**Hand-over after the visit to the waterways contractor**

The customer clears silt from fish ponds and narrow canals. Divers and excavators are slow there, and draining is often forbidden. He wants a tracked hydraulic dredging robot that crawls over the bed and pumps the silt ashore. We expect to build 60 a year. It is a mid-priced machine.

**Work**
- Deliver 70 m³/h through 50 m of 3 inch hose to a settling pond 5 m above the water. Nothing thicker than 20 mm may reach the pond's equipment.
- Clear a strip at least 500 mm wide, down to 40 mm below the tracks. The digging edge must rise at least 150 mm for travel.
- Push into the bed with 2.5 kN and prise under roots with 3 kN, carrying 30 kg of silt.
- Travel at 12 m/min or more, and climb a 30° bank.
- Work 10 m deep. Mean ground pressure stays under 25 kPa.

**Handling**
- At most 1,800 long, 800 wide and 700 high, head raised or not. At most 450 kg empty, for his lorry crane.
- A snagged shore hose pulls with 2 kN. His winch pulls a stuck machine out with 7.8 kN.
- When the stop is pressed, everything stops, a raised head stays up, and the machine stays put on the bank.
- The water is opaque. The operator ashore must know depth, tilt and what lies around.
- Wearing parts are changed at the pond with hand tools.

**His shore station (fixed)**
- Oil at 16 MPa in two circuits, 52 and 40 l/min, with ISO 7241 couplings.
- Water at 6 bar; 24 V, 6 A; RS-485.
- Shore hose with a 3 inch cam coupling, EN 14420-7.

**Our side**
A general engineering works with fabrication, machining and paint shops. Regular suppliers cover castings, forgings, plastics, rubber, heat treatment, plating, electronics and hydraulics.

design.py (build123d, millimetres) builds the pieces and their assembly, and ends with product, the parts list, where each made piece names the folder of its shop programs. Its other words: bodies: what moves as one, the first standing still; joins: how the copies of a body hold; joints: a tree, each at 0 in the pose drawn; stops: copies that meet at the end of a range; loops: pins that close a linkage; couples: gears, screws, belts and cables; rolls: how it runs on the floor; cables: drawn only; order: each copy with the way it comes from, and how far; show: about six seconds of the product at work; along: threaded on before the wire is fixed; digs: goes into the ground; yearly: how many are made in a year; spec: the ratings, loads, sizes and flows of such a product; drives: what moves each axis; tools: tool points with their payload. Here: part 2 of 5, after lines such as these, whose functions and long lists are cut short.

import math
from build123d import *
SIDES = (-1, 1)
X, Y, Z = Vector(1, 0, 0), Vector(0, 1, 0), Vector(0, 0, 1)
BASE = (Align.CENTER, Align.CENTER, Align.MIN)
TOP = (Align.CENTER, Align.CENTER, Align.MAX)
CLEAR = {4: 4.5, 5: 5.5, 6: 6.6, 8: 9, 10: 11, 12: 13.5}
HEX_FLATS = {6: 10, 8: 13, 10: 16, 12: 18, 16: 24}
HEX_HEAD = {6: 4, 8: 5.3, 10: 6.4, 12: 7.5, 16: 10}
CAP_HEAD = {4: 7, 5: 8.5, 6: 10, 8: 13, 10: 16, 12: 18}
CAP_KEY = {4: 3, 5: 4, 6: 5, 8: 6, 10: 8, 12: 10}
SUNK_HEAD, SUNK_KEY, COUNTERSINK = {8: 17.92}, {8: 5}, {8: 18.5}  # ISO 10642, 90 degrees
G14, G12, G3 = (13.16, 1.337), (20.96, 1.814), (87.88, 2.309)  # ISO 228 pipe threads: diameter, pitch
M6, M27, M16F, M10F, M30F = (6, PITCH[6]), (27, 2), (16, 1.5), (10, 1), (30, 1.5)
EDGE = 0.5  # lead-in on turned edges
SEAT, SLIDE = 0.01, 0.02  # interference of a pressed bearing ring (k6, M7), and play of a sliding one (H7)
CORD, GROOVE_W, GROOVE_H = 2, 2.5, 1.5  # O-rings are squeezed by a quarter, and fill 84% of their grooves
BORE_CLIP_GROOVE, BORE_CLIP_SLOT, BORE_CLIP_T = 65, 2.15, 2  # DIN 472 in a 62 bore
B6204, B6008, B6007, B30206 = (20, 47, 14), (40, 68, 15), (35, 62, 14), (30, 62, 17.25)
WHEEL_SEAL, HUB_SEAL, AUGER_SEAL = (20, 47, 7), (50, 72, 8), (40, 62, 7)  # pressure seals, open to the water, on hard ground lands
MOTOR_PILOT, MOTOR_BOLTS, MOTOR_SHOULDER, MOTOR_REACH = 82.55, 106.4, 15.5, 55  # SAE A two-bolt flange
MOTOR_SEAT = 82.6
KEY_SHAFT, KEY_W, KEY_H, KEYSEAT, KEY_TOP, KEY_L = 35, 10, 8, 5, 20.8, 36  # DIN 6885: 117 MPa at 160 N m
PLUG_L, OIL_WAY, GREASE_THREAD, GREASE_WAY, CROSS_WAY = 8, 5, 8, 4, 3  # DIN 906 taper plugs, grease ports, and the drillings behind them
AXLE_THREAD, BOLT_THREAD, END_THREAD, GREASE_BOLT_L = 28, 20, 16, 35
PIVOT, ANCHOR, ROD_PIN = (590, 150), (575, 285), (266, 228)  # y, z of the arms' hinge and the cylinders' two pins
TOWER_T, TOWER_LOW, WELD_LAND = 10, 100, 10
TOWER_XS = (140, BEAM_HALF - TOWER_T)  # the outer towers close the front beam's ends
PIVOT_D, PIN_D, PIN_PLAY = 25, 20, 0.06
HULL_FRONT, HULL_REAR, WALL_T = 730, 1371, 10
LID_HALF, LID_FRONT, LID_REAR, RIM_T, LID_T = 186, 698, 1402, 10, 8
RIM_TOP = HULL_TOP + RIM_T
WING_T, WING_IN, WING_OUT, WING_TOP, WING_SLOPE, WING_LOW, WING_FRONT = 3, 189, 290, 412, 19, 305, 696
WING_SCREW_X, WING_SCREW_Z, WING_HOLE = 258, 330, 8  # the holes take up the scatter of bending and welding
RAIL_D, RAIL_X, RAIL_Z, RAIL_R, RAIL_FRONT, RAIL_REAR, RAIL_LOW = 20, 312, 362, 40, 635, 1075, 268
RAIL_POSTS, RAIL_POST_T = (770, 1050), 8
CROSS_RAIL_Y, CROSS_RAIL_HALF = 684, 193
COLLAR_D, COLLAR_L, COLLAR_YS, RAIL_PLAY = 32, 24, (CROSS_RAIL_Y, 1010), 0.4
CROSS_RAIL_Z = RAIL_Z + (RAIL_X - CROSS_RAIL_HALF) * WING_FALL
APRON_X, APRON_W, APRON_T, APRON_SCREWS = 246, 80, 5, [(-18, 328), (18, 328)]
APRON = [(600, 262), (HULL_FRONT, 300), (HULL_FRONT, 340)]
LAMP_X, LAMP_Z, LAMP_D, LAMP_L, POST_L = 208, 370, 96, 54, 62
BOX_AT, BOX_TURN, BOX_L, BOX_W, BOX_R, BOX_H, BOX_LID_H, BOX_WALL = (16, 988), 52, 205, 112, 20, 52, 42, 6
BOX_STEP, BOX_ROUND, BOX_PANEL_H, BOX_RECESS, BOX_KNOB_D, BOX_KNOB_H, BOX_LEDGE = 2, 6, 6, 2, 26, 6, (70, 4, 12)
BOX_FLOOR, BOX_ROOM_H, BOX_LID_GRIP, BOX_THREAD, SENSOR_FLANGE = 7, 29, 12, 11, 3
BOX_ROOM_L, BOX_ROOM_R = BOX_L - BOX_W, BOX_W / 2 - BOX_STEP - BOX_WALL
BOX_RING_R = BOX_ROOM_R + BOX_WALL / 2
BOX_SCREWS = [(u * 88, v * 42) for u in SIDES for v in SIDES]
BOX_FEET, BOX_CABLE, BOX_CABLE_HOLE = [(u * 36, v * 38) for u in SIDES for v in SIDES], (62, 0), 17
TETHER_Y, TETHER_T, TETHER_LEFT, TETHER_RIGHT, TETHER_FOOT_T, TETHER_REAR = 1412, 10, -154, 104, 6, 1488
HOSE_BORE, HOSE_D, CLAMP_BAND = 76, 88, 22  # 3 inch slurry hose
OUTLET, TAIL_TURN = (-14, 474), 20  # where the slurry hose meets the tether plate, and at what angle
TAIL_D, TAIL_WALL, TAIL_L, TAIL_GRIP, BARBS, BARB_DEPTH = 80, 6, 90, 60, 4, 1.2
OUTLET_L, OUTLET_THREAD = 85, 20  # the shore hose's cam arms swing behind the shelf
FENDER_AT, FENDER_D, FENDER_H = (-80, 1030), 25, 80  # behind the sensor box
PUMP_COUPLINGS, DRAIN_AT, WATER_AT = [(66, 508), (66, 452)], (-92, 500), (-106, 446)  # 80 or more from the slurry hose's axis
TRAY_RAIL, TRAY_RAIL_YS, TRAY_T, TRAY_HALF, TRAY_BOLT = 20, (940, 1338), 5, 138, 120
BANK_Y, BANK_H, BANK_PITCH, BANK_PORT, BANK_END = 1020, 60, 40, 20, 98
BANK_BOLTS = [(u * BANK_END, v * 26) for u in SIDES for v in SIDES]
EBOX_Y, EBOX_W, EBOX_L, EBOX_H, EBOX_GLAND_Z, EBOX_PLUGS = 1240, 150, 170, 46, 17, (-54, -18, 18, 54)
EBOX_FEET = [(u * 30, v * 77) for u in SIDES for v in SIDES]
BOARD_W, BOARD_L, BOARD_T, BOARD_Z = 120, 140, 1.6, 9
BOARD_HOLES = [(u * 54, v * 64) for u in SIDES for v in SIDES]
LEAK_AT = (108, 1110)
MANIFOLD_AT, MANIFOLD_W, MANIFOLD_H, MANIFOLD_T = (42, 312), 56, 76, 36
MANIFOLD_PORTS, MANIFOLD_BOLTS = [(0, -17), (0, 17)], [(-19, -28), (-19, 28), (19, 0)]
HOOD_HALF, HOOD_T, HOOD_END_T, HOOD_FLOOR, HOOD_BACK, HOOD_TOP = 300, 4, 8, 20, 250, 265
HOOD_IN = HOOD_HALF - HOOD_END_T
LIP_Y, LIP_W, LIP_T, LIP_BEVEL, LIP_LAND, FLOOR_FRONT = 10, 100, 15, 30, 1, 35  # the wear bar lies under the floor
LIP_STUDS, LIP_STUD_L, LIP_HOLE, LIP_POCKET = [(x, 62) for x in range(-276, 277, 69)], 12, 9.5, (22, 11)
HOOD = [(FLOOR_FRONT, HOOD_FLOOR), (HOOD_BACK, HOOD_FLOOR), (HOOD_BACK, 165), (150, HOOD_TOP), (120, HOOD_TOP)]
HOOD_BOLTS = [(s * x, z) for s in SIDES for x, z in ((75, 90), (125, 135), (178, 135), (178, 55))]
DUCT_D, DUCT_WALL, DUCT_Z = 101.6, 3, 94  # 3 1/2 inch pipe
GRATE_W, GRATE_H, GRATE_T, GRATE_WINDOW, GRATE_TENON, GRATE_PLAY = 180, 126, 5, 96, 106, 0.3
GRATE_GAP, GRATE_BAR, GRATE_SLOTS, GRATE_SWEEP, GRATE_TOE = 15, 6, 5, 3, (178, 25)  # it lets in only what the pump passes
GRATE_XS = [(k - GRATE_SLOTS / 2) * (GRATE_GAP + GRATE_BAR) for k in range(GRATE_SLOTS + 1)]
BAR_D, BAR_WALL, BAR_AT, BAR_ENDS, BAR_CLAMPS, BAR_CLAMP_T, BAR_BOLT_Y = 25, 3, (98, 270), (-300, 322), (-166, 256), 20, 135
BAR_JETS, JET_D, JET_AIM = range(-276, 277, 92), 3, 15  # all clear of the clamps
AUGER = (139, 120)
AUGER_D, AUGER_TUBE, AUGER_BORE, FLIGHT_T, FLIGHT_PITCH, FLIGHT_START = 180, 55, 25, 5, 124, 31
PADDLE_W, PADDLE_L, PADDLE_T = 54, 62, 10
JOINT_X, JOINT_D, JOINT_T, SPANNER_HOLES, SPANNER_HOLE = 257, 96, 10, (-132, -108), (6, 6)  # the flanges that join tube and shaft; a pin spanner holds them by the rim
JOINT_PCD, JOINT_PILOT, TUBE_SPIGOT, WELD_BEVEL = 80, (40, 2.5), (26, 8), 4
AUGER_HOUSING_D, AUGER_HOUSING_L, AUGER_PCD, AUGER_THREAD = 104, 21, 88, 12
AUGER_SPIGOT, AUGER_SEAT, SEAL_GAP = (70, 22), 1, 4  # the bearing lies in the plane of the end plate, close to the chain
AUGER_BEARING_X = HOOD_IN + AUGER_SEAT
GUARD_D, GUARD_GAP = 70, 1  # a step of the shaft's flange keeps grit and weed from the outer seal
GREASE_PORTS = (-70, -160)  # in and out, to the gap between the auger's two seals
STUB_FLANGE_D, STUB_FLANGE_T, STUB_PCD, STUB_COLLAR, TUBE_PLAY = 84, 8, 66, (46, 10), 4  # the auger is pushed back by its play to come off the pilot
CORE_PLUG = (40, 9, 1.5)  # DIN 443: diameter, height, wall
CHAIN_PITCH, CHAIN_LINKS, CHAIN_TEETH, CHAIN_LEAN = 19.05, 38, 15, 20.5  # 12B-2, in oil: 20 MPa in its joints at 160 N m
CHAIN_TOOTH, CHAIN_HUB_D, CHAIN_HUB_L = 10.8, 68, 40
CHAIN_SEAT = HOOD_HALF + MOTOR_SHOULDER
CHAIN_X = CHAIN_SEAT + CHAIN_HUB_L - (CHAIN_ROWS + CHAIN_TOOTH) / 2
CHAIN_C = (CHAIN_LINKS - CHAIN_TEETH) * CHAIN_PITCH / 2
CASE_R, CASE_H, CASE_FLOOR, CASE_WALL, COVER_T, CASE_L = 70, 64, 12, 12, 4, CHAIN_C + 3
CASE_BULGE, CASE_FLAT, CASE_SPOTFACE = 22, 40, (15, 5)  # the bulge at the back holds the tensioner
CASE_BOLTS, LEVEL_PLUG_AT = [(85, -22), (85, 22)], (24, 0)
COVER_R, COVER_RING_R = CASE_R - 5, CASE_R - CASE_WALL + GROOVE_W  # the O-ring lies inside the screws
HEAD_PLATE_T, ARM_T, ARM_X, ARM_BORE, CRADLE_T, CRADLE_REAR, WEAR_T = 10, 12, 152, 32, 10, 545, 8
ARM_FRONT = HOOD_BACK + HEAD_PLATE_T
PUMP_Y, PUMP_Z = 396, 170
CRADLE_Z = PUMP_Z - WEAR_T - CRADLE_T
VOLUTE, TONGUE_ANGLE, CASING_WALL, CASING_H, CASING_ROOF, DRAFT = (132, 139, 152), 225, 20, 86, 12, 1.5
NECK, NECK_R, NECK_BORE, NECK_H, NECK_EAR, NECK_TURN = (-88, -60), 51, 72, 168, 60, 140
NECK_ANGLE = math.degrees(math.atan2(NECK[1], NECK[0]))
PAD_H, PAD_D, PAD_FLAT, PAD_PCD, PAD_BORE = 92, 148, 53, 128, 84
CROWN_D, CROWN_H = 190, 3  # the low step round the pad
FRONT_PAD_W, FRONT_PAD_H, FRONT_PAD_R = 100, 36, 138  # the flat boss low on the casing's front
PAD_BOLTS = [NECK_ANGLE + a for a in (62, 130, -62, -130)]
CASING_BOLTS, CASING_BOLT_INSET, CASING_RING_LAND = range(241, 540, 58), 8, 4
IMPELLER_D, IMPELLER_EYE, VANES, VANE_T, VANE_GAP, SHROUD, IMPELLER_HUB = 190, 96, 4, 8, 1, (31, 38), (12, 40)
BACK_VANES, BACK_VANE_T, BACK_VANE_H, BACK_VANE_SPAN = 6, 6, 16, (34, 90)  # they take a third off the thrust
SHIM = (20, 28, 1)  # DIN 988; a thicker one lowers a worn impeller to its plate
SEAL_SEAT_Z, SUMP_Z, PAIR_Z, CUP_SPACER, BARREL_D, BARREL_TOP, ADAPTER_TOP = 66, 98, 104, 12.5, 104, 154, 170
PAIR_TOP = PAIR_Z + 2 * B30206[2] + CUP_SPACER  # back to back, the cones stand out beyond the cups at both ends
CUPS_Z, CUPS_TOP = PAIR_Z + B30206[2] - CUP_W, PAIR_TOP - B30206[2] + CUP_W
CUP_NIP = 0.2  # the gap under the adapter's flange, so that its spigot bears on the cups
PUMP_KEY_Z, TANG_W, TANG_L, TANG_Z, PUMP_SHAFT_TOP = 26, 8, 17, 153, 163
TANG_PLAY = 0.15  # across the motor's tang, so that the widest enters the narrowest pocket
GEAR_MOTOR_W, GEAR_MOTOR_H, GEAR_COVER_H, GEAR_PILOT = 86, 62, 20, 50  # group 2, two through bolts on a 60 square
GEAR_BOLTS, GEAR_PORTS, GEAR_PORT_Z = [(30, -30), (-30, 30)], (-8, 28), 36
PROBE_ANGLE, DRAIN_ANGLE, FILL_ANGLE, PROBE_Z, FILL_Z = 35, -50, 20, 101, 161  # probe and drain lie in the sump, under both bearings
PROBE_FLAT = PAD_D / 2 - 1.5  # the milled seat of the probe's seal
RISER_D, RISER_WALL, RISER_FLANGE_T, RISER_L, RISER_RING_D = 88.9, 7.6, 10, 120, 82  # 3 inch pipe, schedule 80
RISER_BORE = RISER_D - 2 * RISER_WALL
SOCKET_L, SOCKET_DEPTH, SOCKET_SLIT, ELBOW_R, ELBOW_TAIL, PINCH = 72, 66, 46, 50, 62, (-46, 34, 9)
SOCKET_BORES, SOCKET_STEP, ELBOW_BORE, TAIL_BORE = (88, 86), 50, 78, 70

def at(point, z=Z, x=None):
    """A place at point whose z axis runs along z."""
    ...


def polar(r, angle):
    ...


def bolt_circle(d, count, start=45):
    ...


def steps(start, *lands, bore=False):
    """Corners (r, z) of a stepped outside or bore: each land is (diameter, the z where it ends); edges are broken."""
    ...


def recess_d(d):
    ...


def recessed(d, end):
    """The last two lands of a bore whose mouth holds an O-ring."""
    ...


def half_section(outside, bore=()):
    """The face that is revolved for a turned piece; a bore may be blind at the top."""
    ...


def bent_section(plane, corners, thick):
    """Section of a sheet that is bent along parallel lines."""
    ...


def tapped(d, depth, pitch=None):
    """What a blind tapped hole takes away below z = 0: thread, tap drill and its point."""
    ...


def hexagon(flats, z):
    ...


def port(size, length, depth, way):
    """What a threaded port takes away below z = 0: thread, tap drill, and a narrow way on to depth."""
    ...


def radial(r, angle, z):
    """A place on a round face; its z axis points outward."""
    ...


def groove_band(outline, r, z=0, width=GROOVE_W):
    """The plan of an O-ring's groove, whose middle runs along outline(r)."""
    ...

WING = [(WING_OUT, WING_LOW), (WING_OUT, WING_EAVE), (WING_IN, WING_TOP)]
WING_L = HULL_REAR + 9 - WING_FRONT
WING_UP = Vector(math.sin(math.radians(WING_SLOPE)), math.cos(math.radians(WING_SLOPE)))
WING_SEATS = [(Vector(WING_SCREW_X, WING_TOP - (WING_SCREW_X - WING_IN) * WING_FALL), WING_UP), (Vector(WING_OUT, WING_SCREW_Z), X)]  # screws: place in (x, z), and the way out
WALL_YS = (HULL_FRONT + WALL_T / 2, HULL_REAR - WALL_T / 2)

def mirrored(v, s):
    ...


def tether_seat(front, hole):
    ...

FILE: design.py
def make_left_wing():
    with BuildPart() as wing:
        extrude(bent_section(Plane.XZ, WING, WING_T), WING_L, dir=Y)
        with Locations(*[at((p.X, y - WING_FRONT, p.Y), (way.X, 0, way.Y), Y) for p, way in WING_SEATS for y in WALL_YS]):
            Cylinder(WING_HOLE / 2, 3 * WING_T, mode=Mode.SUBTRACT)
    return wing.part


def make_right_wing():
    with BuildPart() as wing:
        add(make_left_wing())
        mirror(about=Plane.YZ, mode=Mode.REPLACE)
    return wing.part


def make_apron():
    with BuildPart() as apron:
        extrude(bent_section(Plane.YZ, APRON, APRON_T), APRON_W / 2, both=True)
        with Locations(*[at((u, HULL_FRONT, v), Y) for u, v in APRON_SCREWS]):
            Cylinder(CLEAR[6] / 2, 3 * APRON_T, mode=Mode.SUBTRACT)
    return apron.part


RAIL_WALL = 2
SIDE_RAIL = [(0, RAIL_REAR, RAIL_Z), (0, RAIL_FRONT, RAIL_Z), (0, RAIL_FRONT, RAIL_LOW)]
CROSS_RAIL_END = Vector(RAIL_X, 0, RAIL_Z) + Vector(-WING_UP.Y, 0, WING_UP.X) * COLLAR_D / 2
CROSS_RAIL = [tuple(mirrored(CROSS_RAIL_END, -1)), (-CROSS_RAIL_HALF, 0, CROSS_RAIL_Z), (CROSS_RAIL_HALF, 0, CROSS_RAIL_Z), tuple(CROSS_RAIL_END)]


def rail(corners):
    with BuildPart() as tube:
        with BuildLine() as path:
            FilletPolyline(*corners, radius=RAIL_R)
        with BuildSketch(Plane(origin=corners[0], z_dir=Vector(corners[1]) - Vector(corners[0]))):
            Circle(RAIL_D / 2)
            Circle(RAIL_D / 2 - RAIL_WALL, mode=Mode.SUBTRACT)
        sweep(path=path.wire())
    return tube.part


def make_side_rail():
    return rail(SIDE_RAIL)


def make_cross_rail():
    return rail(CROSS_RAIL)


def make_rail_post():
    with BuildPart() as post:
        with BuildSketch():
            Circle(17)
            Polygon((0, 17), (WING_OUT - RAIL_X, 7), (WING_OUT - RAIL_X, -30), (0, -17), align=None)
            Circle((RAIL_D + RAIL_PLAY) / 2, mode=Mode.SUBTRACT)
        extrude(amount=RAIL_POST_T / 2, both=True)
    return post.part


COLLAR_OUTSIDE, COLLAR_BORE = steps(0, (COLLAR_D, COLLAR_L)), steps(0, (RAIL_D + RAIL_PLAY, COLLAR_L), bore=True)


def make_rail_collar():
    """The front ones take the ends of the cross rail."""
    with BuildPart() as collar:
        revolve(half_section(COLLAR_OUTSIDE, COLLAR_BORE), Axis.Z)
    return collar.part


POST_OUTSIDE, POST_BORE = steps(0, (20, POST_L)), steps(0, (CLEAR[8], POST_L), bore=True)


def make_post():
    with BuildPart() as post:
        revolve(half_section(POST_OUTSIDE, POST_BORE), Axis.Z)
    return post.part


def make_tether_foot():
    with BuildPart() as foot:
        extrude(tether_seat(LID_REAR + 2, CLEAR[8]), TETHER_FOOT_T)
    return foot.part


TETHER_LOW, CHEEK_XS = RIM_TOP + TETHER_FOOT_T, (TETHER_LEFT, TETHER_RIGHT - TETHER_T)


def make_tether_plate():
    left, right, step = TETHER_LEFT, TETHER_RIGHT, OUTLET[0] - 42
    with BuildPart() as plate:
        with BuildSketch() as outline:
            Polygon((left, TETHER_LOW), (right, TETHER_LOW), (right, 490), (right - 12, 490), (right - 12, 535), (step, 535), (step, 522), (left + 34, 522), (left + 34, 506), (left, 506), align=None)
            fillet(outline.vertices().filter_by(lambda v: v.Y > TETHER_LOW + 1), 4)
            with Locations(OUTLET):
                Circle(RISER_D / 2 + 0.2, mode=Mode.SUBTRACT)
            with Locations(*PUMP_COUPLINGS, WATER_AT):
                Circle(M27[0] / 2, mode=Mode.SUBTRACT)
            with Locations(DRAIN_AT):
                Circle(M16F[0] / 2, mode=Mode.SUBTRACT)
        extrude(amount=TETHER_T)
    return plate.part


def make_tether_cheek():
    front, rear = TETHER_Y + TETHER_T, TETHER_REAR - 6
    with BuildPart() as cheek:
        with BuildSketch():
            Polygon((front, TETHER_LOW), (rear, TETHER_LOW), (rear, TETHER_LOW + 12), (front + 12, 486), (front, 486), align=None)
        extrude(amount=TETHER_T)
    return cheek.part


OUTLET_RELIEF = (OUTLET_L - OUTLET_THREAD - 9, OUTLET_L - OUTLET_THREAD - 4, 84)  # from, to, diameter
OUTLET_OUTSIDE = steps(0, (RISER_D, OUTLET_RELIEF[0]), OUTLET_RELIEF[:0:-1], (G3[0], OUTLET_L))
OUTLET_INSIDE = [(RISER_BORE / 2, z) for z in (0, OUTLET_L)]


def make_outlet_pipe():
    """Welded through the tether plate, it gives the shore hose's drag to the hull. Its G3 thread takes the cam coupling."""
    with BuildPart() as pipe:
        revolve(half_section(OUTLET_OUTSIDE, OUTLET_INSIDE), Axis.Z)
    return pipe.part


TAIL_ROOT, BARB_L = TAIL_L - TAIL_GRIP, TAIL_GRIP / BARBS
TAIL_HEEL = -TAIL_D / 2 * math.tan(math.radians(TAIL_TURN))
TAIL_GROOVES = [(TAIL_ROOT + k * BARB_L - 4, TAIL_ROOT + k * BARB_L, HOSE_BORE - 2 * BARB_DEPTH) for k in range(1, BARBS)]
TAIL_OUTSIDE = steps(TAIL_HEEL - 1, (TAIL_D, TAIL_ROOT), *[land for start, stop, floor in TAIL_GROOVES for land in ((HOSE_BORE, start), (floor, stop))], (HOSE_BORE, TAIL_L))
TAIL_INSIDE = steps(TAIL_HEEL - 1, (TAIL_D - 2 * TAIL_WALL, TAIL_L), bore=True)


def make_hose_tail():
    """Its mitre is welded to the outlet pipe, and points it into the bow of the slurry hose."""
    with BuildPart() as tail:
        revolve(half_section(TAIL_OUTSIDE, TAIL_INSIDE), Axis.Z)
        split(bisect_by=Plane.XY.rotated((0, TAIL_TURN, 0)), keep=Keep.TOP)
    return tail.part


FENDER_OUTSIDE = [(FENDER_D / 2, 0), (FENDER_D / 2, FENDER_H - 4), (FENDER_D / 2 - 4, FENDER_H)]


def make_hose_fender():
    """It keeps the slurry hose off the sensor box and the sonar, and makes it bow away from them."""
    with BuildPart() as fender:
        revolve(half_section(FENDER_OUTSIDE), Axis.Z)
    return fender.part


def box_outline(inset, z=0):
    with BuildSketch(Plane.XY.offset(z)) as outline:
        RectangleRounded(BOX_L - 2 * inset, BOX_W - 2 * inset, BOX_R - inset)
    return outline.sketch


def box_room(r, z=0):
    with BuildSketch(Plane.XY.offset(z)) as outline:
        SlotCenterToCenter(BOX_ROOM_L, 2 * r)
    return outline.sketch


DEPTH_PORT = at((BOX_STEP - BOX_L / 2, 0, BOX_H / 2), -X)


def make_sensor_box():
    """O-rings in its two milled faces seal it to the deck and to its lid."""
    with BuildPart() as box:
        extrude(box_outline(BOX_STEP), BOX_H)
        extrude(box_room(BOX_ROOM_R, BOX_FLOOR), BOX_H, mode=Mode.SUBTRACT)
        for z in (0, BOX_H - GROOVE_H):
            extrude(groove_band(box_room, BOX_RING_R, z), GROOVE_H, mode=Mode.SUBTRACT)
        with Locations(*[(*p, BOX_H) for p in BOX_SCREWS]):
            add(tapped(4, BOX_THREAD), mode=Mode.SUBTRACT)
        with Locations(*BOX_FEET):
            Hole(CLEAR[5] / 2)
        with Locations(BOX_CABLE):
            Hole(BOX_CABLE_HOLE / 2)
        with Locations(DEPTH_PORT):
            Hole(G14[0] / 2, 2 * BOX_WALL)
    return box.part


BOX_EAVE, BOX_COUNTERBORE, BOX_PANEL_TAPER, BOX_PANEL_RIM = BOX_LID_H - BOX_PANEL_H, 9, 30, 12


def box_panel(inset, z=0):
    with BuildSketch(Plane.XY.offset(z)) as outline:
        RectangleRounded(BOX_L - 62 - 2 * inset, BOX_W - 36 - 2 * inset, 18 - inset)
    return outline.sketch


def box_ledges():
    """The lid's outline with a grip on each long side."""
    length, out = BOX_LEDGE[:2]
    half = [(length / 2 + 2 * out, BOX_W / 2), (length / 2, BOX_W / 2 + out)]
    top = half + [(-x, y) for x, y in half[::-1]]
    with BuildSketch() as outline:
        add(box_outline(0))
        Polygon(*top, *[(-x, -y) for x, y in top], align=None)
        fillet(outline.vertices().filter_by(lambda v: abs(v.X) < length), 12)
    return outline.sketch


def make_sensor_box_lid():
    with BuildPart() as lid:
        extrude(box_outline(0), BOX_EAVE)
        fillet(lid.edges().group_by(Axis.Z)[-1], BOX_ROUND)
        extrude(box_ledges(), BOX_LEDGE[2])
        extrude(box_panel(0, BOX_EAVE), BOX_PANEL_H, taper=BOX_PANEL_TAPER)
        extrude(box_panel(BOX_PANEL_RIM, BOX_LID_H), -BOX_RECESS, mode=Mode.SUBTRACT)
        with Locations((0, 0, BOX_LID_H - BOX_RECESS)):
            Cylinder(BOX_KNOB_D / 2, BOX_KNOB_H, align=BASE)
        extrude(box_room(BOX_ROOM_R), BOX_ROOM_H, mode=Mode.SUBTRACT)
        with Locations(*[(*p, BOX_LID_H) for p in BOX_SCREWS]):
            CounterBoreHole(CLEAR[4] / 2, BOX_COUNTERBORE / 2, BOX_LID_H - BOX_LID_GRIP)
    return lid.part


TRAY_RAIL_THREAD = 14


def make_tray_rail():
    with BuildPart() as bar:
        Box(2 * TRAY_HALF, TRAY_RAIL, TRAY_RAIL, align=TOP)
        with Locations(*[(s * TRAY_BOLT, 0) for s in SIDES]):
            add(tapped(6, TRAY_RAIL_THREAD), mode=Mode.SUBTRACT)
    return bar.part


TRAY_HOLES = [(s * TRAY_BOLT, y) for y in TRAY_RAIL_YS for s in SIDES]


def make_tray():
    with BuildPart() as tray:
        with BuildSketch():
            with Locations((0, sum(TRAY_RAIL_YS) / 2)):
                RectangleRounded(2 * TRAY_HALF, TRAY_RAIL_YS[1] - TRAY_RAIL_YS[0] + 24, 8)
            with Locations(*TRAY_HOLES):
                Circle(CLEAR[6] / 2, mode=Mode.SUBTRACT)
            with Locations(*[(u, BANK_Y + v) for u, v in BANK_BOLTS]):
                Circle(CLEAR[8] / 2, mode=Mode.SUBTRACT)
            with Locations(*[(u, EBOX_Y + v) for u, v in EBOX_FEET], *[(LEAK_AT[0], LEAK_AT[1] + s * 14) for s in SIDES]):
                Circle(4 / 2, mode=Mode.SUBTRACT)
        extrude(amount=TRAY_T)
    return tray.part


def make_valve_board():
    with BuildPart() as board:
        Box(BOARD_W, BOARD_L, BOARD_T, align=BASE)
        with Locations(*BOARD_HOLES):
            Hole(4.3 / 2)
    return board.part


PORT_THREAD, PORT_DRILL, MANIFOLD_THREAD, MANIFOLD_RING_R = 11, 11.8, 12, 6


def manifold_ring(r):
    with BuildSketch() as outline:
        RectangleRounded(MANIFOLD_W - 18 + 2 * r, MANIFOLD_H - 18 + 2 * r, r)
    return outline.sketch


def make_lift_manifold():
    """Each gallery takes one line from the hull and gives it to the cylinders: one ahead, one to the side."""
    with BuildPart() as block:
        Box(MANIFOLD_W, MANIFOLD_H, MANIFOLD_T, align=BASE)
        with Locations(*MANIFOLD_PORTS):
            Hole(PORT_DRILL / 2)
        for u, v in MANIFOLD_PORTS:
            with Locations(at((u, v, 0), Z), at((u, v, MANIFOLD_T), -Z)):
                Cylinder(G14[0] / 2, PORT_THREAD, align=BASE, mode=Mode.SUBTRACT)
            with Locations(at((MANIFOLD_W / 2, v, MANIFOLD_T / 2), -X)):
                Cylinder(G14[0] / 2, PORT_THREAD, align=BASE, mode=Mode.SUBTRACT)
                Cylinder(PORT_DRILL / 2, MANIFOLD_W / 2 - u, align=BASE, mode=Mode.SUBTRACT)
        with Locations(*[at((*p, 0), -Z) for p in MANIFOLD_BOLTS]):
            add(tapped(6, MANIFOLD_THREAD), mode=Mode.SUBTRACT)
        extrude(groove_band(manifold_ring, MANIFOLD_RING_R), GROOVE_H, mode=Mode.SUBTRACT)
    return block.part


# ================================================================ head: hood, auger, arms
CHAIN_WAY = Vector(*polar(1, 90 - CHAIN_LEAN))  # in (y, z), from the auger to its motor
CASE_PLACE = Location((*AUGER, 0), 90 - CHAIN_LEAN)
AUGER_BOLTS, JOINT_BOLTS, STUB_BOLTS, GRATE_BOLTS = bolt_circle(AUGER_PCD, 4), bolt_circle(JOINT_PCD, 6, 30), bolt_circle(STUB_PCD, 4), HOOD_BOLTS[::4]


def bevel(y, z, thick):
    """What is cut off the front of a plate whose lower edge lies at y, z."""
    with BuildSketch(Plane.YZ) as wedge:
        with Locations((y, z + LIP_LAND)):
            Polygon((0, 0), (thick / math.tan(math.radians(LIP_BEVEL)), thick), (0, thick), align=None)
    return wedge.sketch


def make_hood_shell():
    with BuildPart() as shell:
        extrude(bent_section(Plane.YZ, HOOD, HOOD_T), HOOD_IN, both=True)
        with Locations(at((0, HOOD_BACK, DUCT_Z), Y)):
            Cylinder(DUCT_D / 2 - DUCT_WALL, 3 * HOOD_T, mode=Mode.SUBTRACT)
        with Locations(*[at((x, HOOD_BACK, z), Y) for x, z in HOOD_BOLTS]):
            Cylinder(CLEAR[10] / 2, 3 * HOOD_T, mode=Mode.SUBTRACT)
        with Locations(*[(x, BAR_BOLT_Y, HOOD_TOP) for x in BAR_CLAMPS]):
            Cylinder(CLEAR[8] / 2, 3 * HOOD_T, mode=Mode.SUBTRACT)
        extrude(bevel(FLOOR_FRONT, HOOD_FLOOR, HOOD_T), HOOD_HALF, both=True, mode=Mode.SUBTRACT)
    return shell.part


def make_wear_bar():
    """The digging edge. It spans from end plate to end plate under the floor; its nuts lie in pockets of its sole."""
    with BuildPart() as bar:
        with Locations((0, LIP_Y + LIP_W / 2)):
            Box(2 * HOOD_HALF, LIP_W, LIP_T, align=BASE)
        with Locations(*[at((*p, 0), -Z) for p in LIP_STUDS]):
            CounterBoreHole(LIP_HOLE / 2, LIP_POCKET[0] / 2, LIP_POCKET[1])
        extrude(bevel(LIP_Y, 0, LIP_T), HOOD_HALF, both=True, mode=Mode.SUBTRACT)
    return bar.part


def make_grate():
    """The frame of the bars; two of the hood's bolts hold it over the suction."""
    with BuildPart() as grate:
        with BuildSketch():
            with Locations((0, DUCT_Z)):
                RectangleRounded(GRATE_W, GRATE_H, 6)
                Rectangle(GRATE_XS[-1] - GRATE_XS[0], GRATE_WINDOW, mode=Mode.SUBTRACT)
            with Locations(*[(x, DUCT_Z) for x in GRATE_XS]):
                Rectangle(GRATE_BAR + GRATE_PLAY, GRATE_TENON + GRATE_PLAY, mode=Mode.SUBTRACT)
            with Locations(*GRATE_BOLTS):
                Circle(CLEAR[10] / 2, mode=Mode.SUBTRACT)
        extrude(amount=GRATE_T)
    return grate.part


def make_grate_bar():
    """Its hollow edge follows the auger, whose paddles and flights sweep off what it keeps out."""
    face = HOOD_BACK - HOOD_T - GRATE_T
    with BuildPart() as bar:
        with BuildSketch():
            with Locations(GRATE_TOE):
                Rectangle(face - GRATE_TOE[0], DUCT_Z + GRATE_H / 2 - GRATE_TOE[1], align=Align.MIN)
            with Locations((face, DUCT_Z)):
                Rectangle(GRATE_T, GRATE_TENON, align=(Align.MIN, Align.CENTER))
            with Locations(AUGER):
                Circle(AUGER_D / 2 + GRATE_SWEEP, mode=Mode.SUBTRACT)
        extrude(amount=GRATE_BAR)
    return bar.part


def hood_end():
    with BuildSketch() as outline:
        Polygon((0, HOOD_FLOOR), *HOOD[1:4], (BAR_AT[0] - 14, HOOD_TOP), (0, HOOD_FLOOR + 22), align=None)
        fillet(outline.vertices().filter_by(lambda v: v.Y > HOOD_FLOOR + 1 or v.X > 1), 6)
        with Locations(BAR_AT):
            Circle(BAR_D / 2 + 0.3, mode=Mode.SUBTRACT)
        with Locations((BAR_AT[0], BAR_AT[1] + 1)):
            Rectangle(2 * BAR_D, BAR_D - 8, mode=Mode.SUBTRACT)
    return outline.sketch


def make_idle_end_plate():
    with BuildPart() as plate:
        extrude(hood_end(), HOOD_END_T)
        with Locations(CASE_PLACE):
            Hole(STUB_COLLAR[0] / 2 + 0.15)
            with Locations(*STUB_BOLTS):
                Hole(8 / 2)
    return plate.part


def make_drive_end_plate():
    with BuildPart() as plate:
        extrude(hood_end(), HOOD_END_T)
        with Locations(CASE_PLACE):
            Hole(AUGER_SPIGOT[0] / 2 + 0.15)
            with Locations(*AUGER_BOLTS):
                Hole(CLEAR[8] / 2)
            with Locations(*CASE_BOLTS):
                Hole(8 / 2)
    return plate.part


BAR_L, BAR_THREAD = BAR_ENDS[1] - BAR_ENDS[0], 14
JET_WAY = Vector(0, *polar(1, -90 - JET_AIM))


def make_spray_bar():
    """The guard tube also carries flushing water to a row of jets."""
    with BuildPart() as bar:
        with BuildSketch(Plane.YZ.offset(BAR_ENDS[0])):
            Circle(BAR_D / 2)
            Circle(BAR_D / 2 - BAR_WALL, mode=Mode.SUBTRACT)
        extrude(amount=BAR_L)
        with Locations(at((BAR_ENDS[0], 0, 0), X), at((BAR_ENDS[1], 0, 0), -X)):
            Cylinder(G12[0] / 2, BAR_THREAD, align=BASE, mode=Mode.SUBTRACT)
        with Locations(*[at((x, 0, 0), JET_WAY) for x in BAR_JETS]):
            Cylinder(JET_D / 2, BAR_D, align=BASE, mode=Mode.SUBTRACT)
    return bar.part


CLAMP_R, CLAMP_TAIL = 21, 14


def make_bar_clamp():
    with BuildPart() as clamp:
        with BuildSketch():
            with Locations(BAR_AT):
                Circle(CLAMP_R)
            with Locations((BAR_AT[0], HOOD_TOP)):
                Rectangle(BAR_BOLT_Y + 13 - BAR_AT[0], CLAMP_TAIL, align=(Align.MIN, Align.MIN))
            with Locations(BAR_AT):
                Circle(BAR_D / 2 + 0.2, mode=Mode.SUBTRACT)
        extrude(amount=BAR_CLAMP_T / 2, both=True)
        with Locations(at((BAR_BOLT_Y, HOOD_TOP, 0), Y)):
            Cylinder(CLEAR[8] / 2, CLAMP_TAIL, align=BASE, mode=Mode.SUBTRACT)
        with Locations(at((*BAR_AT, 0), -X)):
            Cylinder(8 / 2, CLAMP_R + 1, align=BASE, mode=Mode.SUBTRACT)
    return clamp.part

# At the idle end the tube runs over the stub's collar as a labyrinth. Two seals follow, both open to the outside, then the bearing and a plug.
TUBE_ENDS = (TUBE_PLAY - HOOD_IN, JOINT_X - JOINT_T)
IDLE_SEALS = [STUB_COLLAR[1] + 1 - HOOD_IN + k * (WHEEL_SEAL[2] + 1) for k in (1, 2)]
IDLE_SEAT = IDLE_SEALS[-1] + 2 + B6204[2]
PLUG_SEAT = IDLE_SEAT + CORE_PLUG[1] + 4
TUBE_OUTSIDE = [*steps(TUBE_ENDS[0], (AUGER_TUBE, TUBE_ENDS[1]))[:2], (AUGER_TUBE / 2, TUBE_ENDS[1] - WELD_BEVEL), (AUGER_TUBE / 2 - WELD_BEVEL, TUBE_ENDS[1])]
TUBE_BORE = steps(TUBE_ENDS[0], (B6204[1] - SEAT, IDLE_SEAT), (CORE_PLUG[0] - 0.08, PLUG_SEAT), (AUGER_BORE, TUBE_ENDS[1] - TUBE_SPIGOT[1] - 1), (TUBE_SPIGOT[0], TUBE_ENDS[1]), bore=True)


def make_auger_tube():
    with BuildPart() as tube:
        revolve(half_section(TUBE_OUTSIDE, TUBE_BORE), Axis.Z)
    return tube.part


JOINT_OUTSIDE = steps(TUBE_ENDS[1] - TUBE_SPIGOT[1], (TUBE_SPIGOT[0] - 0.06, TUBE_ENDS[1]), (JOINT_D, JOINT_X), (JOINT_PILOT[0] - 0.05, JOINT_X + JOINT_PILOT[1]))


def make_auger_flange():
    """Welded to the tube, which it closes. Six bolts clamp it to the shaft's flange, so that shaft and auger turn as one stiff rotor on two bearings."""
    with BuildPart() as flange:
        revolve(half_section(JOINT_OUTSIDE), Axis.Z)
        with Locations(*[(*p, JOINT_X) for p in JOINT_BOLTS]):
            Hole(CLEAR[8] / 2)
    return flange.part


def make_paddle():
    """It sweeps the middle of the grate, between the two flights."""
    with BuildPart() as paddle:
        with Locations((0, AUGER_TUBE / 2)):
            Box(PADDLE_W, PADDLE_L, PADDLE_T, align=(Align.CENTER, Align.MIN, Align.CENTER))
    return paddle.part


FLIGHT_ROOT, FLIGHT_GAP = AUGER_TUBE / 2 + 0.2, 0.4  # the gap, in degrees, is the root of the butt welds


def flight_half_depth(r):
    """Half the sheet's thickness, measured along the auger at radius r."""
    return FLIGHT_T / 2 * math.hypot(1, FLIGHT_PITCH / (2 * math.pi * r))


def helical(section, left, start, angle):
    """A section in the XZ plane, screwed along z by the flights' pitch."""
    path = Edge.make_helix(FLIGHT_PITCH, FLIGHT_PITCH * angle / 360, AUGER_D / 4, lefthand=left)
    return Location((0, 0, FLIGHT_PITCH * start / 360), -start if left else start) * Solid.sweep(section, path, is_frenet=True)


def flight(left):
    radii = (FLIGHT_ROOT, 42, AUGER_D / 2)
    with BuildPart() as blade:
        with BuildSketch(Plane.XZ, mode=Mode.PRIVATE) as section:
            with BuildLine():
                for s in SIDES:
                    Spline(*[(r, s * flight_half_depth(r)) for r in radii])
                for r in radii[::2]:
                    Line((r, -flight_half_depth(r)), (r, flight_half_depth(r)))
            make_face()
        add(helical(section.sketch.face(), left, FLIGHT_GAP / 2, 180 - FLIGHT_GAP))
    return blade.part


def make_right_hand_flight():
    return flight(False)


def make_left_hand_flight():
    return flight(True)


STUB_JOURNALS, STUB_LANDS = (WHEEL_SEAL[0] + SEAT, B6204[0] - SLIDE), (STUB_COLLAR[1] - HOOD_IN, IDLE_SEALS[-1], IDLE_SEAT + 3)  # the bearing floats on it, to follow the welded hood
STUB_FACE = -HOOD_HALF - STUB_FLANGE_T
STUB_OUTSIDE = steps(STUB_FACE, (STUB_FLANGE_D, -HOOD_HALF), *zip((STUB_COLLAR[0], *STUB_JOURNALS), STUB_LANDS))
STUB_PORT, STUB_WAY = at((0, 0, STUB_FACE), -Z), STUB_LANDS[-1] - STUB_FACE


def make_auger_stub():
    """It goes in from outside the hood. Grease passes through it, comes back through the bearing, and drives dirt out under both seals."""
    with BuildPart() as stub:
        revolve(half_section(STUB_OUTSIDE), Axis.Z)
        with Locations(*[(*p, STUB_FACE) for p in STUB_BOLTS]):
            Hole(CLEAR[8] / 2)
        with Locations(STUB_PORT):
            add(port(M6, GREASE_THREAD, STUB_WAY, GREASE_WAY), mode=Mode.SUBTRACT)
    return stub.part


SHAFT_END, SHAFT_KEY_X, SPACER_X = CHAIN_SEAT + CHAIN_HUB_L - 0.5, CHAIN_SEAT + CHAIN_HUB_L / 2, AUGER_BEARING_X + B6007[2]
SHAFT_JOURNALS, SHAFT_LANDS = (AUGER_SEAL[0], B6007[0] + SEAT, KEY_SHAFT - 0.02), (HOOD_IN - AUGER_HOUSING_L - GUARD_GAP, AUGER_BEARING_X, SPACER_X, SHAFT_END)
SHAFT_OUTSIDE = steps(JOINT_X, (JOINT_D, JOINT_X + JOINT_T), *zip((GUARD_D, *SHAFT_JOURNALS), SHAFT_LANDS))
SHAFT_RECESS = steps(JOINT_X, (JOINT_PILOT[0], JOINT_X + JOINT_PILOT[1] + 1), bore=True)[:-1]
SPANNER_PLACES = [radial(JOINT_D / 2, angle, JOINT_X + JOINT_T / 2) for angle in SPANNER_HOLES]


def make_auger_shaft():
    """Both seals run on its own hard land. The wheel's screw draws wheel, spacer and bearing against its shoulder."""
    with BuildPart() as shaft:
        revolve(half_section(SHAFT_OUTSIDE, SHAFT_RECESS), Axis.Z)
        with Locations(*[(*p, JOINT_X) for p in JOINT_BOLTS]):
            Hole(8 / 2)
        with Locations(*SPANNER_PLACES):
            Hole(SPANNER_HOLE[0] / 2, SPANNER_HOLE[1])
        with BuildSketch(Plane(origin=(KEY_SHAFT / 2 - KEYSEAT, 0, SHAFT_KEY_X), x_dir=Z, z_dir=X)):
            SlotOverall(KEY_L, KEY_W)
        extrude(amount=KEY_H, mode=Mode.SUBTRACT)
        with Locations((0, 0, SHAFT_END)):
            add(tapped(8, END_THREAD), mode=Mode.SUBTRACT)
    return shaft.part


WHEEL_SPACER_OUTSIDE, WHEEL_SPACER_BORE = steps(SPACER_X, (42, CHAIN_SEAT)), steps(SPACER_X, (KEY_SHAFT + 0.1, CHAIN_SEAT), bore=True)


def make_wheel_spacer():
    with BuildPart() as spacer:
        revolve(half_section(WHEEL_SPACER_OUTSIDE, WHEEL_SPACER_BORE), Axis.Z)
    return spacer.part


# Two seals stand back to back, with grease between them: the outer keeps the water out, the inner the chain's oil in.
SEAL_GAP_Z, BORE_CLIP_Z = 0.5 + AUGER_SEAL[2] + SEAL_GAP / 2 - AUGER_HOUSING_L, AUGER_SEAT + B6007[2]
AUGER_HOUSING_OUTSIDE = steps(-AUGER_HOUSING_L, (AUGER_HOUSING_D, 0), (AUGER_SPIGOT[0] - 0.06, AUGER_SPIGOT[1]))
AUGER_HOUSING_BORE = steps(-AUGER_HOUSING_L, (AUGER_SEAL[1], SEAL_GAP_Z + SEAL_GAP / 2 + AUGER_SEAL[2]), (55, AUGER_SEAT), (B6007[1] - SEAT, AUGER_SPIGOT[1]), bore=True)
GREASE_PLACES, GREASE_DEPTH = [radial(AUGER_HOUSING_D / 2, angle, SEAL_GAP_Z) for angle in GREASE_PORTS], (AUGER_HOUSING_D - AUGER_SEAL[1]) / 2 + 2


def make_auger_housing():
    """Its spigot passes through the end plate and centres the chain case."""
    with BuildPart() as housing:
        revolve(half_section(AUGER_HOUSING_OUTSIDE, AUGER_HOUSING_BORE), Axis.Z)
        with Locations((0, 0, BORE_CLIP_Z)):
            Cylinder(BORE_CLIP_GROOVE / 2, BORE_CLIP_SLOT, align=BASE, mode=Mode.SUBTRACT)
        with Locations(*AUGER_BOLTS):
            add(tapped(8, AUGER_THREAD), mode=Mode.SUBTRACT)
        with Locations(*GREASE_PLACES):
            add(port(M6, GREASE_THREAD, GREASE_DEPTH, GREASE_WAY), mode=Mode.SUBTRACT)
    return housing.part


CASE_CORNERS = [(0, 0), ((CASE_L - CASE_FLAT) / 2, -CASE_BULGE), ((CASE_L + CASE_FLAT) / 2, -CASE_BULGE), (CASE_L, 0)]


def case_outline(r, z=0):
    with BuildSketch(Plane.XY.offset(z)) as outline:
        Polygon(*CASE_CORNERS, align=None)
        offset(amount=r)
    return outline.sketch


COVER_THREAD = 10
COVER_HOLES = [(CASE_L / 2, COVER_R)] + [tuple(Vector(*CASE_CORNERS[k]) + Vector(*polar(COVER_R, angle)))[:2] for k, angles in enumerate(((90, 145, 200, 255), (260,), (280,), (285, 340, 35, 90))) for angle in angles]
MOTOR_HOLES = [(CHAIN_C + s * MOTOR_BOLTS / 2, 0) for s in SIDES]
SHOE_Z = CHAIN_X - HOOD_HALF
SHOE_PORT = at((CASE_L / 2, -CASE_BULGE - CASE_R, SHOE_Z), -Y)
CASE_PORTS = [radial(CASE_R, 180 + CHAIN_LEAN, CASE_H / 2), Pos(CASE_L, 0) * radial(CASE_R, -45, CASE_H / 2)]  # drain and filler of the oil bath


def make_chain_case():
    with BuildPart() as case:
        extrude(case_outline(CASE_R), CASE_H)
        extrude(case_outline(CASE_R - CASE_WALL, CASE_FLOOR), CASE_H, mode=Mode.SUBTRACT)
        Hole(AUGER_SPIGOT[0] / 2)
        Cylinder(AUGER_SPIGOT[0] / 2 + GROOVE_H, GROOVE_W, align=BASE, mode=Mode.SUBTRACT)
        with Locations((CHAIN_C, 0)):
            Hole(MOTOR_SEAT / 2)
            Cylinder(recess_d(MOTOR_SEAT) / 2, GROOVE_H, align=BASE, mode=Mode.SUBTRACT)
        extrude(groove_band(case_outline, COVER_RING_R, CASE_H), -GROOVE_H, mode=Mode.SUBTRACT)
        with Locations(*[(*p, CASE_FLOOR) for p in AUGER_BOLTS + CASE_BOLTS]):
            CounterBoreHole(CLEAR[8] / 2, CASE_SPOTFACE[0] / 2, CASE_SPOTFACE[1])
        with Locations(*[(*p, CASE_FLOOR) for p in MOTOR_HOLES]):
            Hole(12 / 2, CASE_FLOOR)
        with Locations(*[(*p, CASE_H) for p in COVER_HOLES]):
            add(tapped(4, COVER_THREAD), mode=Mode.SUBTRACT)
        with Locations(SHOE_PORT):
            Hole(12 / 2, CASE_WALL + 1)
        with Locations(*CASE_PORTS):
            Hole(M10F[0] / 2, CASE_WALL + 1)
    return case.part


def make_case_cover():
    with BuildPart() as cover:
        extrude(case_outline(CASE_R + 1), COVER_T)
        with Locations(*COVER_HOLES):
            Hole(CLEAR[4] / 2)
        with Locations(LEVEL_PLUG_AT):
            Hole(M10F[0] / 2)
    return cover.part


def make_head_plate():
    with BuildPart() as plate:
        with BuildSketch():
            with Locations((0, 97)):
                RectangleRounded(2 * (TOWER_XS[1] + TOWER_T + 4), 134, 6)
            with Locations((0, DUCT_Z)):
                Circle(DUCT_D / 2 - DUCT_WALL, mode=Mode.SUBTRACT)
            with Locations(*HOOD_BOLTS):
                Circle(10 / 2, mode=Mode.SUBTRACT)
        extrude(amount=HEAD_PLATE_T)
    return plate.part


HORN_R = 21


def make_arm():
    with BuildPart() as arm:
        with BuildSketch() as outline:
            Polygon((ARM_FRONT, 40), (ARM_FRONT + 80, 108), (PIVOT[0], PIVOT[1] - 30), (PIVOT[0], PIVOT[1] + 30), (ARM_FRONT + 62, 180), (ROD_PIN[0] + 18, ROD_PIN[1] + 10), (ROD_PIN[0] - 18, ROD_PIN[1] - 10), (ARM_FRONT, 170), align=None)
            fillet(outline.vertices().filter_by(lambda v: ARM_FRONT + 50 < v.X < PIVOT[0] - 50), 40)
            with Locations(PIVOT):
                Circle(30)
                Circle(ARM_BORE / 2, mode=Mode.SUBTRACT)
            with Locations(ROD_PIN):
                Circle(HORN_R)
                Circle(PIN_D / 2, mode=Mode.SUBTRACT)
        extrude(amount=ARM_T)
    return arm.part


def make_rod_lug():
    with BuildPart() as lug:
        with BuildSketch():
            Polygon((ARM_FRONT, 70), (ARM_FRONT + 10, 70), (ARM_FRONT + 42, 165), (ROD_PIN[0] + 19, ROD_PIN[1] + 8), (ROD_PIN[0] - 18, ROD_PIN[1] - 10), (ARM_FRONT, 170), align=None)
            with Locations(ROD_PIN):
                Circle(HORN_R)
                Circle(PIN_D / 2, mode=Mode.SUBTRACT)
        extrude(amount=TOWER_T)
    return lug.part


def volute_radius(angle, inset=0):
    """Distance of the casing's outside from the pump's axis: two half circles make the spiral."""
    turn = (angle - TONGUE_ANGLE) % 360
    a, b = VOLUTE[:2] if turn < 180 else VOLUTE[1:]
    off, c = (a - b) / 2, math.cos(math.radians(turn % 180))
    return off * c + math.sqrt(((a + b) / 2 - inset) ** 2 - off ** 2 * (1 - c * c))


CASING_HOLES = [polar(volute_radius(a, CASING_BOLT_INSET), a) for a in CASING_BOLTS]


def make_cradle():
    with BuildPart() as cradle:
        with BuildSketch():
            with Locations((0, (ARM_FRONT + CRADLE_REAR) / 2 - PUMP_Y)):
                Rectangle(2 * ARM_X, CRADLE_REAR - ARM_FRONT)
            Circle(DUCT_D / 2 - DUCT_WALL, mode=Mode.SUBTRACT)
            with Locations(*CASING_HOLES):
                Circle(CLEAR[8] / 2, mode=Mode.SUBTRACT)
        extrude(amount=CRADLE_T)
    return cradle.part


DUCT_RUN, DUCT_RISE = PUMP_Y - ARM_FRONT, CRADLE_Z - DUCT_Z


def mitred_pipe(length):
    with BuildPart() as pipe:
        with BuildSketch():
            Circle(DUCT_D / 2)
            Circle(DUCT_D / 2 - DUCT_WALL, mode=Mode.SUBTRACT)
        extrude(amount=length + DUCT_D)
        split(bisect_by=Plane(origin=(0, 0, length), z_dir=(-1, 0, 1)), keep=Keep.BOTTOM)
    return pipe.part


def make_suction_pipe():
    return mitred_pipe(DUCT_RUN)


def make_suction_neck():
    return mitred_pipe(DUCT_RISE)


# ================================================================ pump
NECK_EARS = [Vector(*NECK) + Vector(*polar(s * NECK_EAR, NECK_TURN)) for s in SIDES]
RISER_BOLTS = [(s * NECK_EAR, 0) for s in SIDES]
LEAN = math.tan(math.radians(DRAFT))
CASING_THREAD, ROUNDING = 18, 9


def volute(inset, z):
    r = [v - inset for v in VOLUTE]
    with BuildSketch(Plane.XY.offset(z).rotated((0, 0, TONGUE_ANGLE))) as outline:
        with BuildLine():
            CenterArc(((r[0] - r[1]) / 2, 0), (r[0] + r[1]) / 2, 0, 180)
            CenterArc(((r[2] - r[1]) / 2, 0), (r[1] + r[2]) / 2, 180, 180)
            Line((r[0], 0), (r[2], 0))
        make_face()
    return outline.sketch


def pad_outline(z):
    with BuildSketch(Plane.XY.offset(z).rotated((0, 0, NECK_ANGLE))) as outline:
        Circle(PAD_D / 2)
        with Locations((PAD_FLAT, 0)):
            Rectangle(PAD_D, PAD_D, align=(Align.MIN, Align.CENTER), mode=Mode.SUBTRACT)
    return outline.sketch


def casing_body(stock=0):
    """The outside as moulded; stock stands on the faces that are machined."""
    with BuildPart() as body:
        extrude(volute(-stock * LEAN, -stock), CASING_H + stock, taper=DRAFT)
        fillet(body.edges().group_by(Axis.Z)[-1].filter_by(lambda e: e.length > 100), ROUNDING)
        with BuildSketch(Location((*NECK, -stock), NECK_TURN)) as neck:
            Circle(NECK_R + stock * LEAN)
            SlotCenterToCenter(2 * NECK_EAR, 31 + 2 * stock * LEAN)
            fillet(neck.vertices().filter_by_position(Axis.X, -NECK_R, NECK_R), 6 - stock * LEAN)
        extrude(amount=NECK_H + 2 * stock, taper=DRAFT)
        fillet(body.edges(Select.NEW).filter_by(lambda e: (e @ 0.5).Z > CASING_H - 0.01), 2)
        with BuildSketch(Plane.XY.offset(-stock)):
            RectangleRounded(FRONT_PAD_W + 2 * stock * LEAN, FRONT_PAD_R + stock * LEAN, 5 + stock * LEAN, align=(Align.CENTER, Align.MAX))
        boss = extrude(amount=FRONT_PAD_H + stock, taper=DRAFT, mode=Mode.PRIVATE)
        add(boss.solid().fillet(3, boss.edges().group_by(Axis.Z)[-1]))
        fillet(body.edges(Select.NEW).filter_by(lambda e: (e @ 0.5).Z > 1), 2)
        with Locations((0, 0, CASING_H)):
            Cone(CROWN_D / 2, CROWN_D / 2 - CROWN_H, CROWN_H, align=BASE)
        extrude(pad_outline(CASING_H - 2), PAD_H + stock - CASING_H + 2, taper=DRAFT)
        fillet(body.edges(Select.NEW), 2)
    return body.part


def casing_room(stock=0):
    """What the core leaves open: the volute, the outlet and the bore for the bearing housing."""
    with BuildPart() as room:
        extrude(volute(CASING_WALL - stock * LEAN, -stock), CASING_H - CASING_ROOF + stock, taper=DRAFT)
        fillet(room.edges().group_by(Axis.Z)[-1].filter_by(lambda e: e.length > 100), 6)
        with Locations((*NECK, -stock)):
            Cylinder(NECK_BORE / 2, NECK_H + 2 * stock, align=BASE)
        Cylinder(PAD_BORE / 2 - stock, PAD_H + stock, align=BASE)
    return room.part


PAD_HOLES = [polar(PAD_PCD / 2, a) for a in PAD_BOLTS]
PAD_THREAD = 12


def casing_mouth(margin):
    """The opening in the casing's underside, grown by margin."""
    with BuildSketch() as outline:
        add(volute(CASING_WALL - margin, 0))
        with Locations(NECK):
            Circle(NECK_BORE / 2 + margin)
        fillet(outline.vertices().filter_by(lambda v: abs(math.dist((v.X, v.Y), NECK) - NECK_BORE / 2 - margin) < 1e-3 and math.hypot(v.X, v.Y) > IMPELLER_D / 2), 14 - margin)
    return outline.sketch


def make_pump_casing():
    with BuildPart() as casing:
        add(casing_body())
        add(casing_room(), mode=Mode.SUBTRACT)
        with Locations((0, 0, PAD_H)):
            Hole(recess_d(PAD_BORE) / 2, GROOVE_H)
        extrude(groove_band(casing_mouth, CASING_RING_LAND), GROOVE_H, mode=Mode.SUBTRACT)
        with Locations((*NECK, NECK_H - GROOVE_H)):
            add(make_ring(RISER_RING_D, recess_d(RISER_RING_D), GROOVE_H), mode=Mode.SUBTRACT)
        with Locations(*[at((*p, 0), -Z) for p in CASING_HOLES], *[Pos(p + Z * NECK_H) for p in NECK_EARS]):
            add(tapped(8, CASING_THREAD), mode=Mode.SUBTRACT)
        with Locations(*[(*p, PAD_H) for p in PAD_HOLES]):
            add(tapped(8, PAD_THREAD), mode=Mode.SUBTRACT)
    return casing.part


def make_wear_plate():
    with BuildPart() as plate:
        extrude(volute(-1, 0), WEAR_T)
        with Locations(NECK):
            Cylinder(NECK_R, WEAR_T, align=BASE)
        Hole(IMPELLER_EYE / 2)
        with Locations(*CASING_HOLES):
            Hole(CLEAR[8] / 2)
    return plate.part


IMPELLER_HUB_D, PUMP_NOSE, PUMP_KEY, PUMP_KEY_L, PUMP_KEYSEAT, PUMP_KEY_TOP = 40, 20, 6, 22, 3.5, 12.8


def impeller_blank(stock=0):
    """Four backward-curved vanes under a shroud, and straight ones on its back; it turns anticlockwise, seen from above."""
    with BuildPart() as wheel:
        with BuildSketch(Plane.XY.offset(VANE_GAP)):
            with BuildLine(mode=Mode.PRIVATE) as camber:
                ThreePointArc(polar(44, 0), polar(68, -42), polar(IMPELLER_D / 2 - VANE_T / 2 - 2, -78))
            with PolarLocations(0, VANES):
                SlotArc(camber.line.edge(), VANE_T)
        extrude(amount=SHROUD[0] - VANE_GAP)
        with Locations((0, 0, SHROUD[0])):
            Cylinder(IMPELLER_D / 2, SHROUD[1] - SHROUD[0], align=BASE)
        with BuildSketch(Plane.XY.offset(SHROUD[1])):
            with PolarLocations(sum(BACK_VANE_SPAN) / 2, BACK_VANES):
                SlotOverall(BACK_VANE_SPAN[1] - BACK_VANE_SPAN[0], BACK_VANE_T)
        extrude(amount=BACK_VANE_H)
        with Locations((0, 0, IMPELLER_HUB[0] - stock)):
            Cylinder(IMPELLER_HUB_D / 2, IMPELLER_HUB[1] - IMPELLER_HUB[0] + 2 * stock, align=BASE)
        fillet([e for e in wheel.edges().filter_by_position(Axis.Z, SHROUD[0], SHROUD[1]) if e.length < IMPELLER_D and e.geom_type != GeomType.LINE], 1.5)
    return wheel.part


def make_impeller():
    with BuildPart() as wheel:
        add(impeller_blank())
        Hole(PUMP_NOSE / 2)
        with BuildSketch():
            Rectangle(PUMP_KEY_TOP, PUMP_KEY, align=(Align.MIN, Align.CENTER))
        extrude(amount=IMPELLER_HUB[1], mode=Mode.SUBTRACT)
    return wheel.part


NUT_H = 9  # KMK6
NUT_RELIEF, TANG_SLOT = (PAIR_TOP - 3, PAIR_TOP, 27.5), (TANG_L + 7, TANG_W + TANG_PLAY)
SEAL_D, SEAL_SEAT, SEAL_Z = 25, (40, 7.5), IMPELLER_HUB[1] + SHIM[2]
PUMP_SHAFT_OUTSIDE = steps(IMPELLER_HUB[0] + 0.5, (PUMP_NOSE - 0.02, SEAL_Z), (SEAL_D + SEAT, SEAL_SEAT_Z + SEAL_SEAT[1] + 2), (30, SUMP_Z + 2), (37, PAIR_Z), (B30206[0] + SEAT, NUT_RELIEF[0]), NUT_RELIEF[:0:-1], (M30F[0], PUMP_SHAFT_TOP))


def make_pump_shaft():
    with BuildPart() as shaft:
        revolve(half_section(PUMP_SHAFT_OUTSIDE), Axis.Z)
        with Locations(at((0, 0, PUMP_SHAFT_OUTSIDE[0][1]), -Z)):
            add(tapped(8, END_THREAD), mode=Mode.SUBTRACT)
        with BuildSketch(Plane(origin=(PUMP_NOSE / 2 - PUMP_KEYSEAT, 0, PUMP_KEY_Z), x_dir=Z, z_dir=X)):
            SlotOverall(PUMP_KEY_L, PUMP_KEY)
        extrude(amount=PUMP_KEY, mode=Mode.SUBTRACT)
        with BuildSketch(Plane.XY.offset(TANG_Z)):  # pocket for the motor's tang
            SlotOverall(*TANG_SLOT)
        extrude(amount=PUMP_SHAFT_TOP - TANG_Z, mode=Mode.SUBTRACT)
    return shaft.part


# Oil fills the housing from the seal up to the filler. Both cups slide in their bore, and the adapter clamps them and their spacer on its shoulder.
FLANGE_TOP, SUMP_D, GEAR_THREAD, PORT_L = PAD_H + 20, 56, 26, 12
ADAPTER_Z = BARREL_TOP + CUP_NIP
BARREL_OUTSIDE = steps(SEAL_SEAT_Z, (PAD_BORE - 0.06, PAD_H), (PAD_D, FLANGE_TOP), (BARREL_D, BARREL_TOP))
BARREL_BORE = steps(SEAL_SEAT_Z, (SEAL_SEAT[0], SEAL_SEAT_Z + SEAL_SEAT[1]), (34, SUMP_Z), (SUMP_D, CUPS_Z), (B30206[1] + SLIDE, ADAPTER_Z - GROOVE_H), (recess_d(B30206[1]), BARREL_TOP), bore=True)
PROBE_PORT, DRAIN_PORT, FILL_PORT = radial(PROBE_FLAT, PROBE_ANGLE, PROBE_Z), radial(PAD_D / 2, DRAIN_ANGLE, PROBE_Z), radial(BARREL_D / 2, FILL_ANGLE, FILL_Z)
SUMP_WAY, FILL_WAY = (PAD_D - SUMP_D) / 2 + 2, (BARREL_D - SUMP_D) / 2 + 4
FLANGE_FLATS = [(PAD_FLAT, NECK_ANGLE), (PROBE_FLAT, PROBE_ANGLE)]  # one clears the outlet, one seats the probe


def make_bearing_housing():
    with BuildPart() as housing:
        revolve(half_section(BARREL_OUTSIDE, BARREL_BORE), Axis.Z)
        with Locations(*[Location((*polar(r, angle), PAD_H), angle) for r, angle in FLANGE_FLATS]):
            Box(PAD_D, PAD_D, PAD_D, align=(Align.MIN, Align.CENTER, Align.MIN), mode=Mode.SUBTRACT)
        with Locations(*PAD_HOLES):
            Hole(CLEAR[8] / 2)
        with Locations(*[(*p, BARREL_TOP) for p in GEAR_BOLTS]):
            add(tapped(10, GEAR_THREAD), mode=Mode.SUBTRACT)
        with Locations(PROBE_PORT, DRAIN_PORT):
            add(port(M10F, PORT_L, SUMP_WAY, OIL_WAY), mode=Mode.SUBTRACT)
    return housing.part


ADAPTER_OUTSIDE = steps(CUPS_TOP, (B30206[1] - 0.06, ADAPTER_Z), (BARREL_D, ADAPTER_TOP))
ADAPTER_BORE = steps(CUPS_TOP, (SUMP_D, ADAPTER_TOP - 5.5), *recessed(GEAR_PILOT + 0.04, ADAPTER_TOP), bore=True)


def make_motor_adapter():
    with BuildPart() as adapter:
        revolve(half_section(ADAPTER_OUTSIDE, ADAPTER_BORE), Axis.Z)
        with Locations(*[(*p, ADAPTER_TOP) for p in GEAR_BOLTS]):
            Hole(CLEAR[10] / 2)
        with Locations(FILL_PORT):
            add(port(M10F, PORT_L, FILL_WAY, OIL_WAY), mode=Mode.SUBTRACT)
    return adapter.part


def make_riser_flange():
    with BuildPart() as flange:
        with BuildSketch():
            Circle(NECK_R)
            SlotCenterToCenter(2 * NECK_EAR, 26)
            Circle(RISER_BORE / 2, mode=Mode.SUBTRACT)
            with Locations(*RISER_BOLTS):
                Circle(CLEAR[8] / 2, mode=Mode.SUBTRACT)
        extrude(amount=RISER_FLANGE_T)
    return flange.part


# The elbow's pinch screw lies in the lower groove, and holds it against the pressure; the upper groove takes an O-ring.
RISER_SOCKET, RISER_RING_Z = RISER_L - SOCKET_DEPTH, RISER_L - 8
RISER_LANDS = [d - 0.1 for d in SOCKET_BORES]
RISER_GROOVES = [(RISER_SOCKET + PINCH[2] - 4.2, RISER_SOCKET + PINCH[2] + 4.2, -2 * PINCH[0] - 8.4), (RISER_RING_Z - GROOVE_W / 2, RISER_RING_Z + GROOVE_W / 2, SOCKET_BORES[1] - 2 * GROOVE_H)]
RISER_SPIGOT = [land for d, (start, stop, floor), to in zip(RISER_LANDS, RISER_GROOVES, (RISER_SOCKET + SOCKET_STEP - 1, RISER_L)) for land in ((d, start), (floor, stop), (d, to))]
RISER_OUTSIDE, RISER_INSIDE = steps(0, (RISER_D, RISER_SOCKET - 1), *RISER_SPIGOT), [(RISER_BORE / 2, z) for z in (0, RISER_L)]


def make_riser():
    with BuildPart() as pipe:
        revolve(half_section(RISER_OUTSIDE, RISER_INSIDE), Axis.Z)
    return pipe.part


# ================================================================ bought parts
def make_hex_bolt(d, length):
    with BuildPart() as bolt:
        extrude(hexagon(HEX_FLATS[d], 0), HEX_HEAD[d])
        Cylinder(d / 2, length, align=TOP)
        chamfer(bolt.edges().sort_by(Axis.Z)[0], 0.6)
    return bolt.part


def make_cap_screw(d, length):
    with BuildPart() as screw:
        Cylinder(CAP_HEAD[d] / 2, d, align=BASE)
        Cylinder(d / 2, length, align=TOP)
        chamfer([screw.edges().filter_by(GeomType.CIRCLE).sort_by(Axis.Z)[k] for k in (0, -1)], 0.5)
        extrude(hexagon(CAP_KEY[d], 0.45 * d), d, mode=Mode.SUBTRACT)
    return screw.part


def make_countersunk_screw(d, length):
    with BuildPart() as screw:
        Cylinder(d / 2, length, align=TOP)
        chamfer(screw.edges().filter_by(GeomType.CIRCLE).sort_by(Axis.Z)[0], EDGE)
        Cone(d / 2, SUNK_HEAD[d] / 2, (SUNK_HEAD[d] - d) / 2, align=TOP)
        extrude(hexagon(SUNK_KEY[d], -0.4 * d), d, mode=Mode.SUBTRACT)
    return screw.part


def make_nut(d, height, flats=None):
    with BuildPart() as nut:
        extrude(hexagon(flats or HEX_FLATS[d], 0), height)
        Hole(d / 2)
    return nut.part
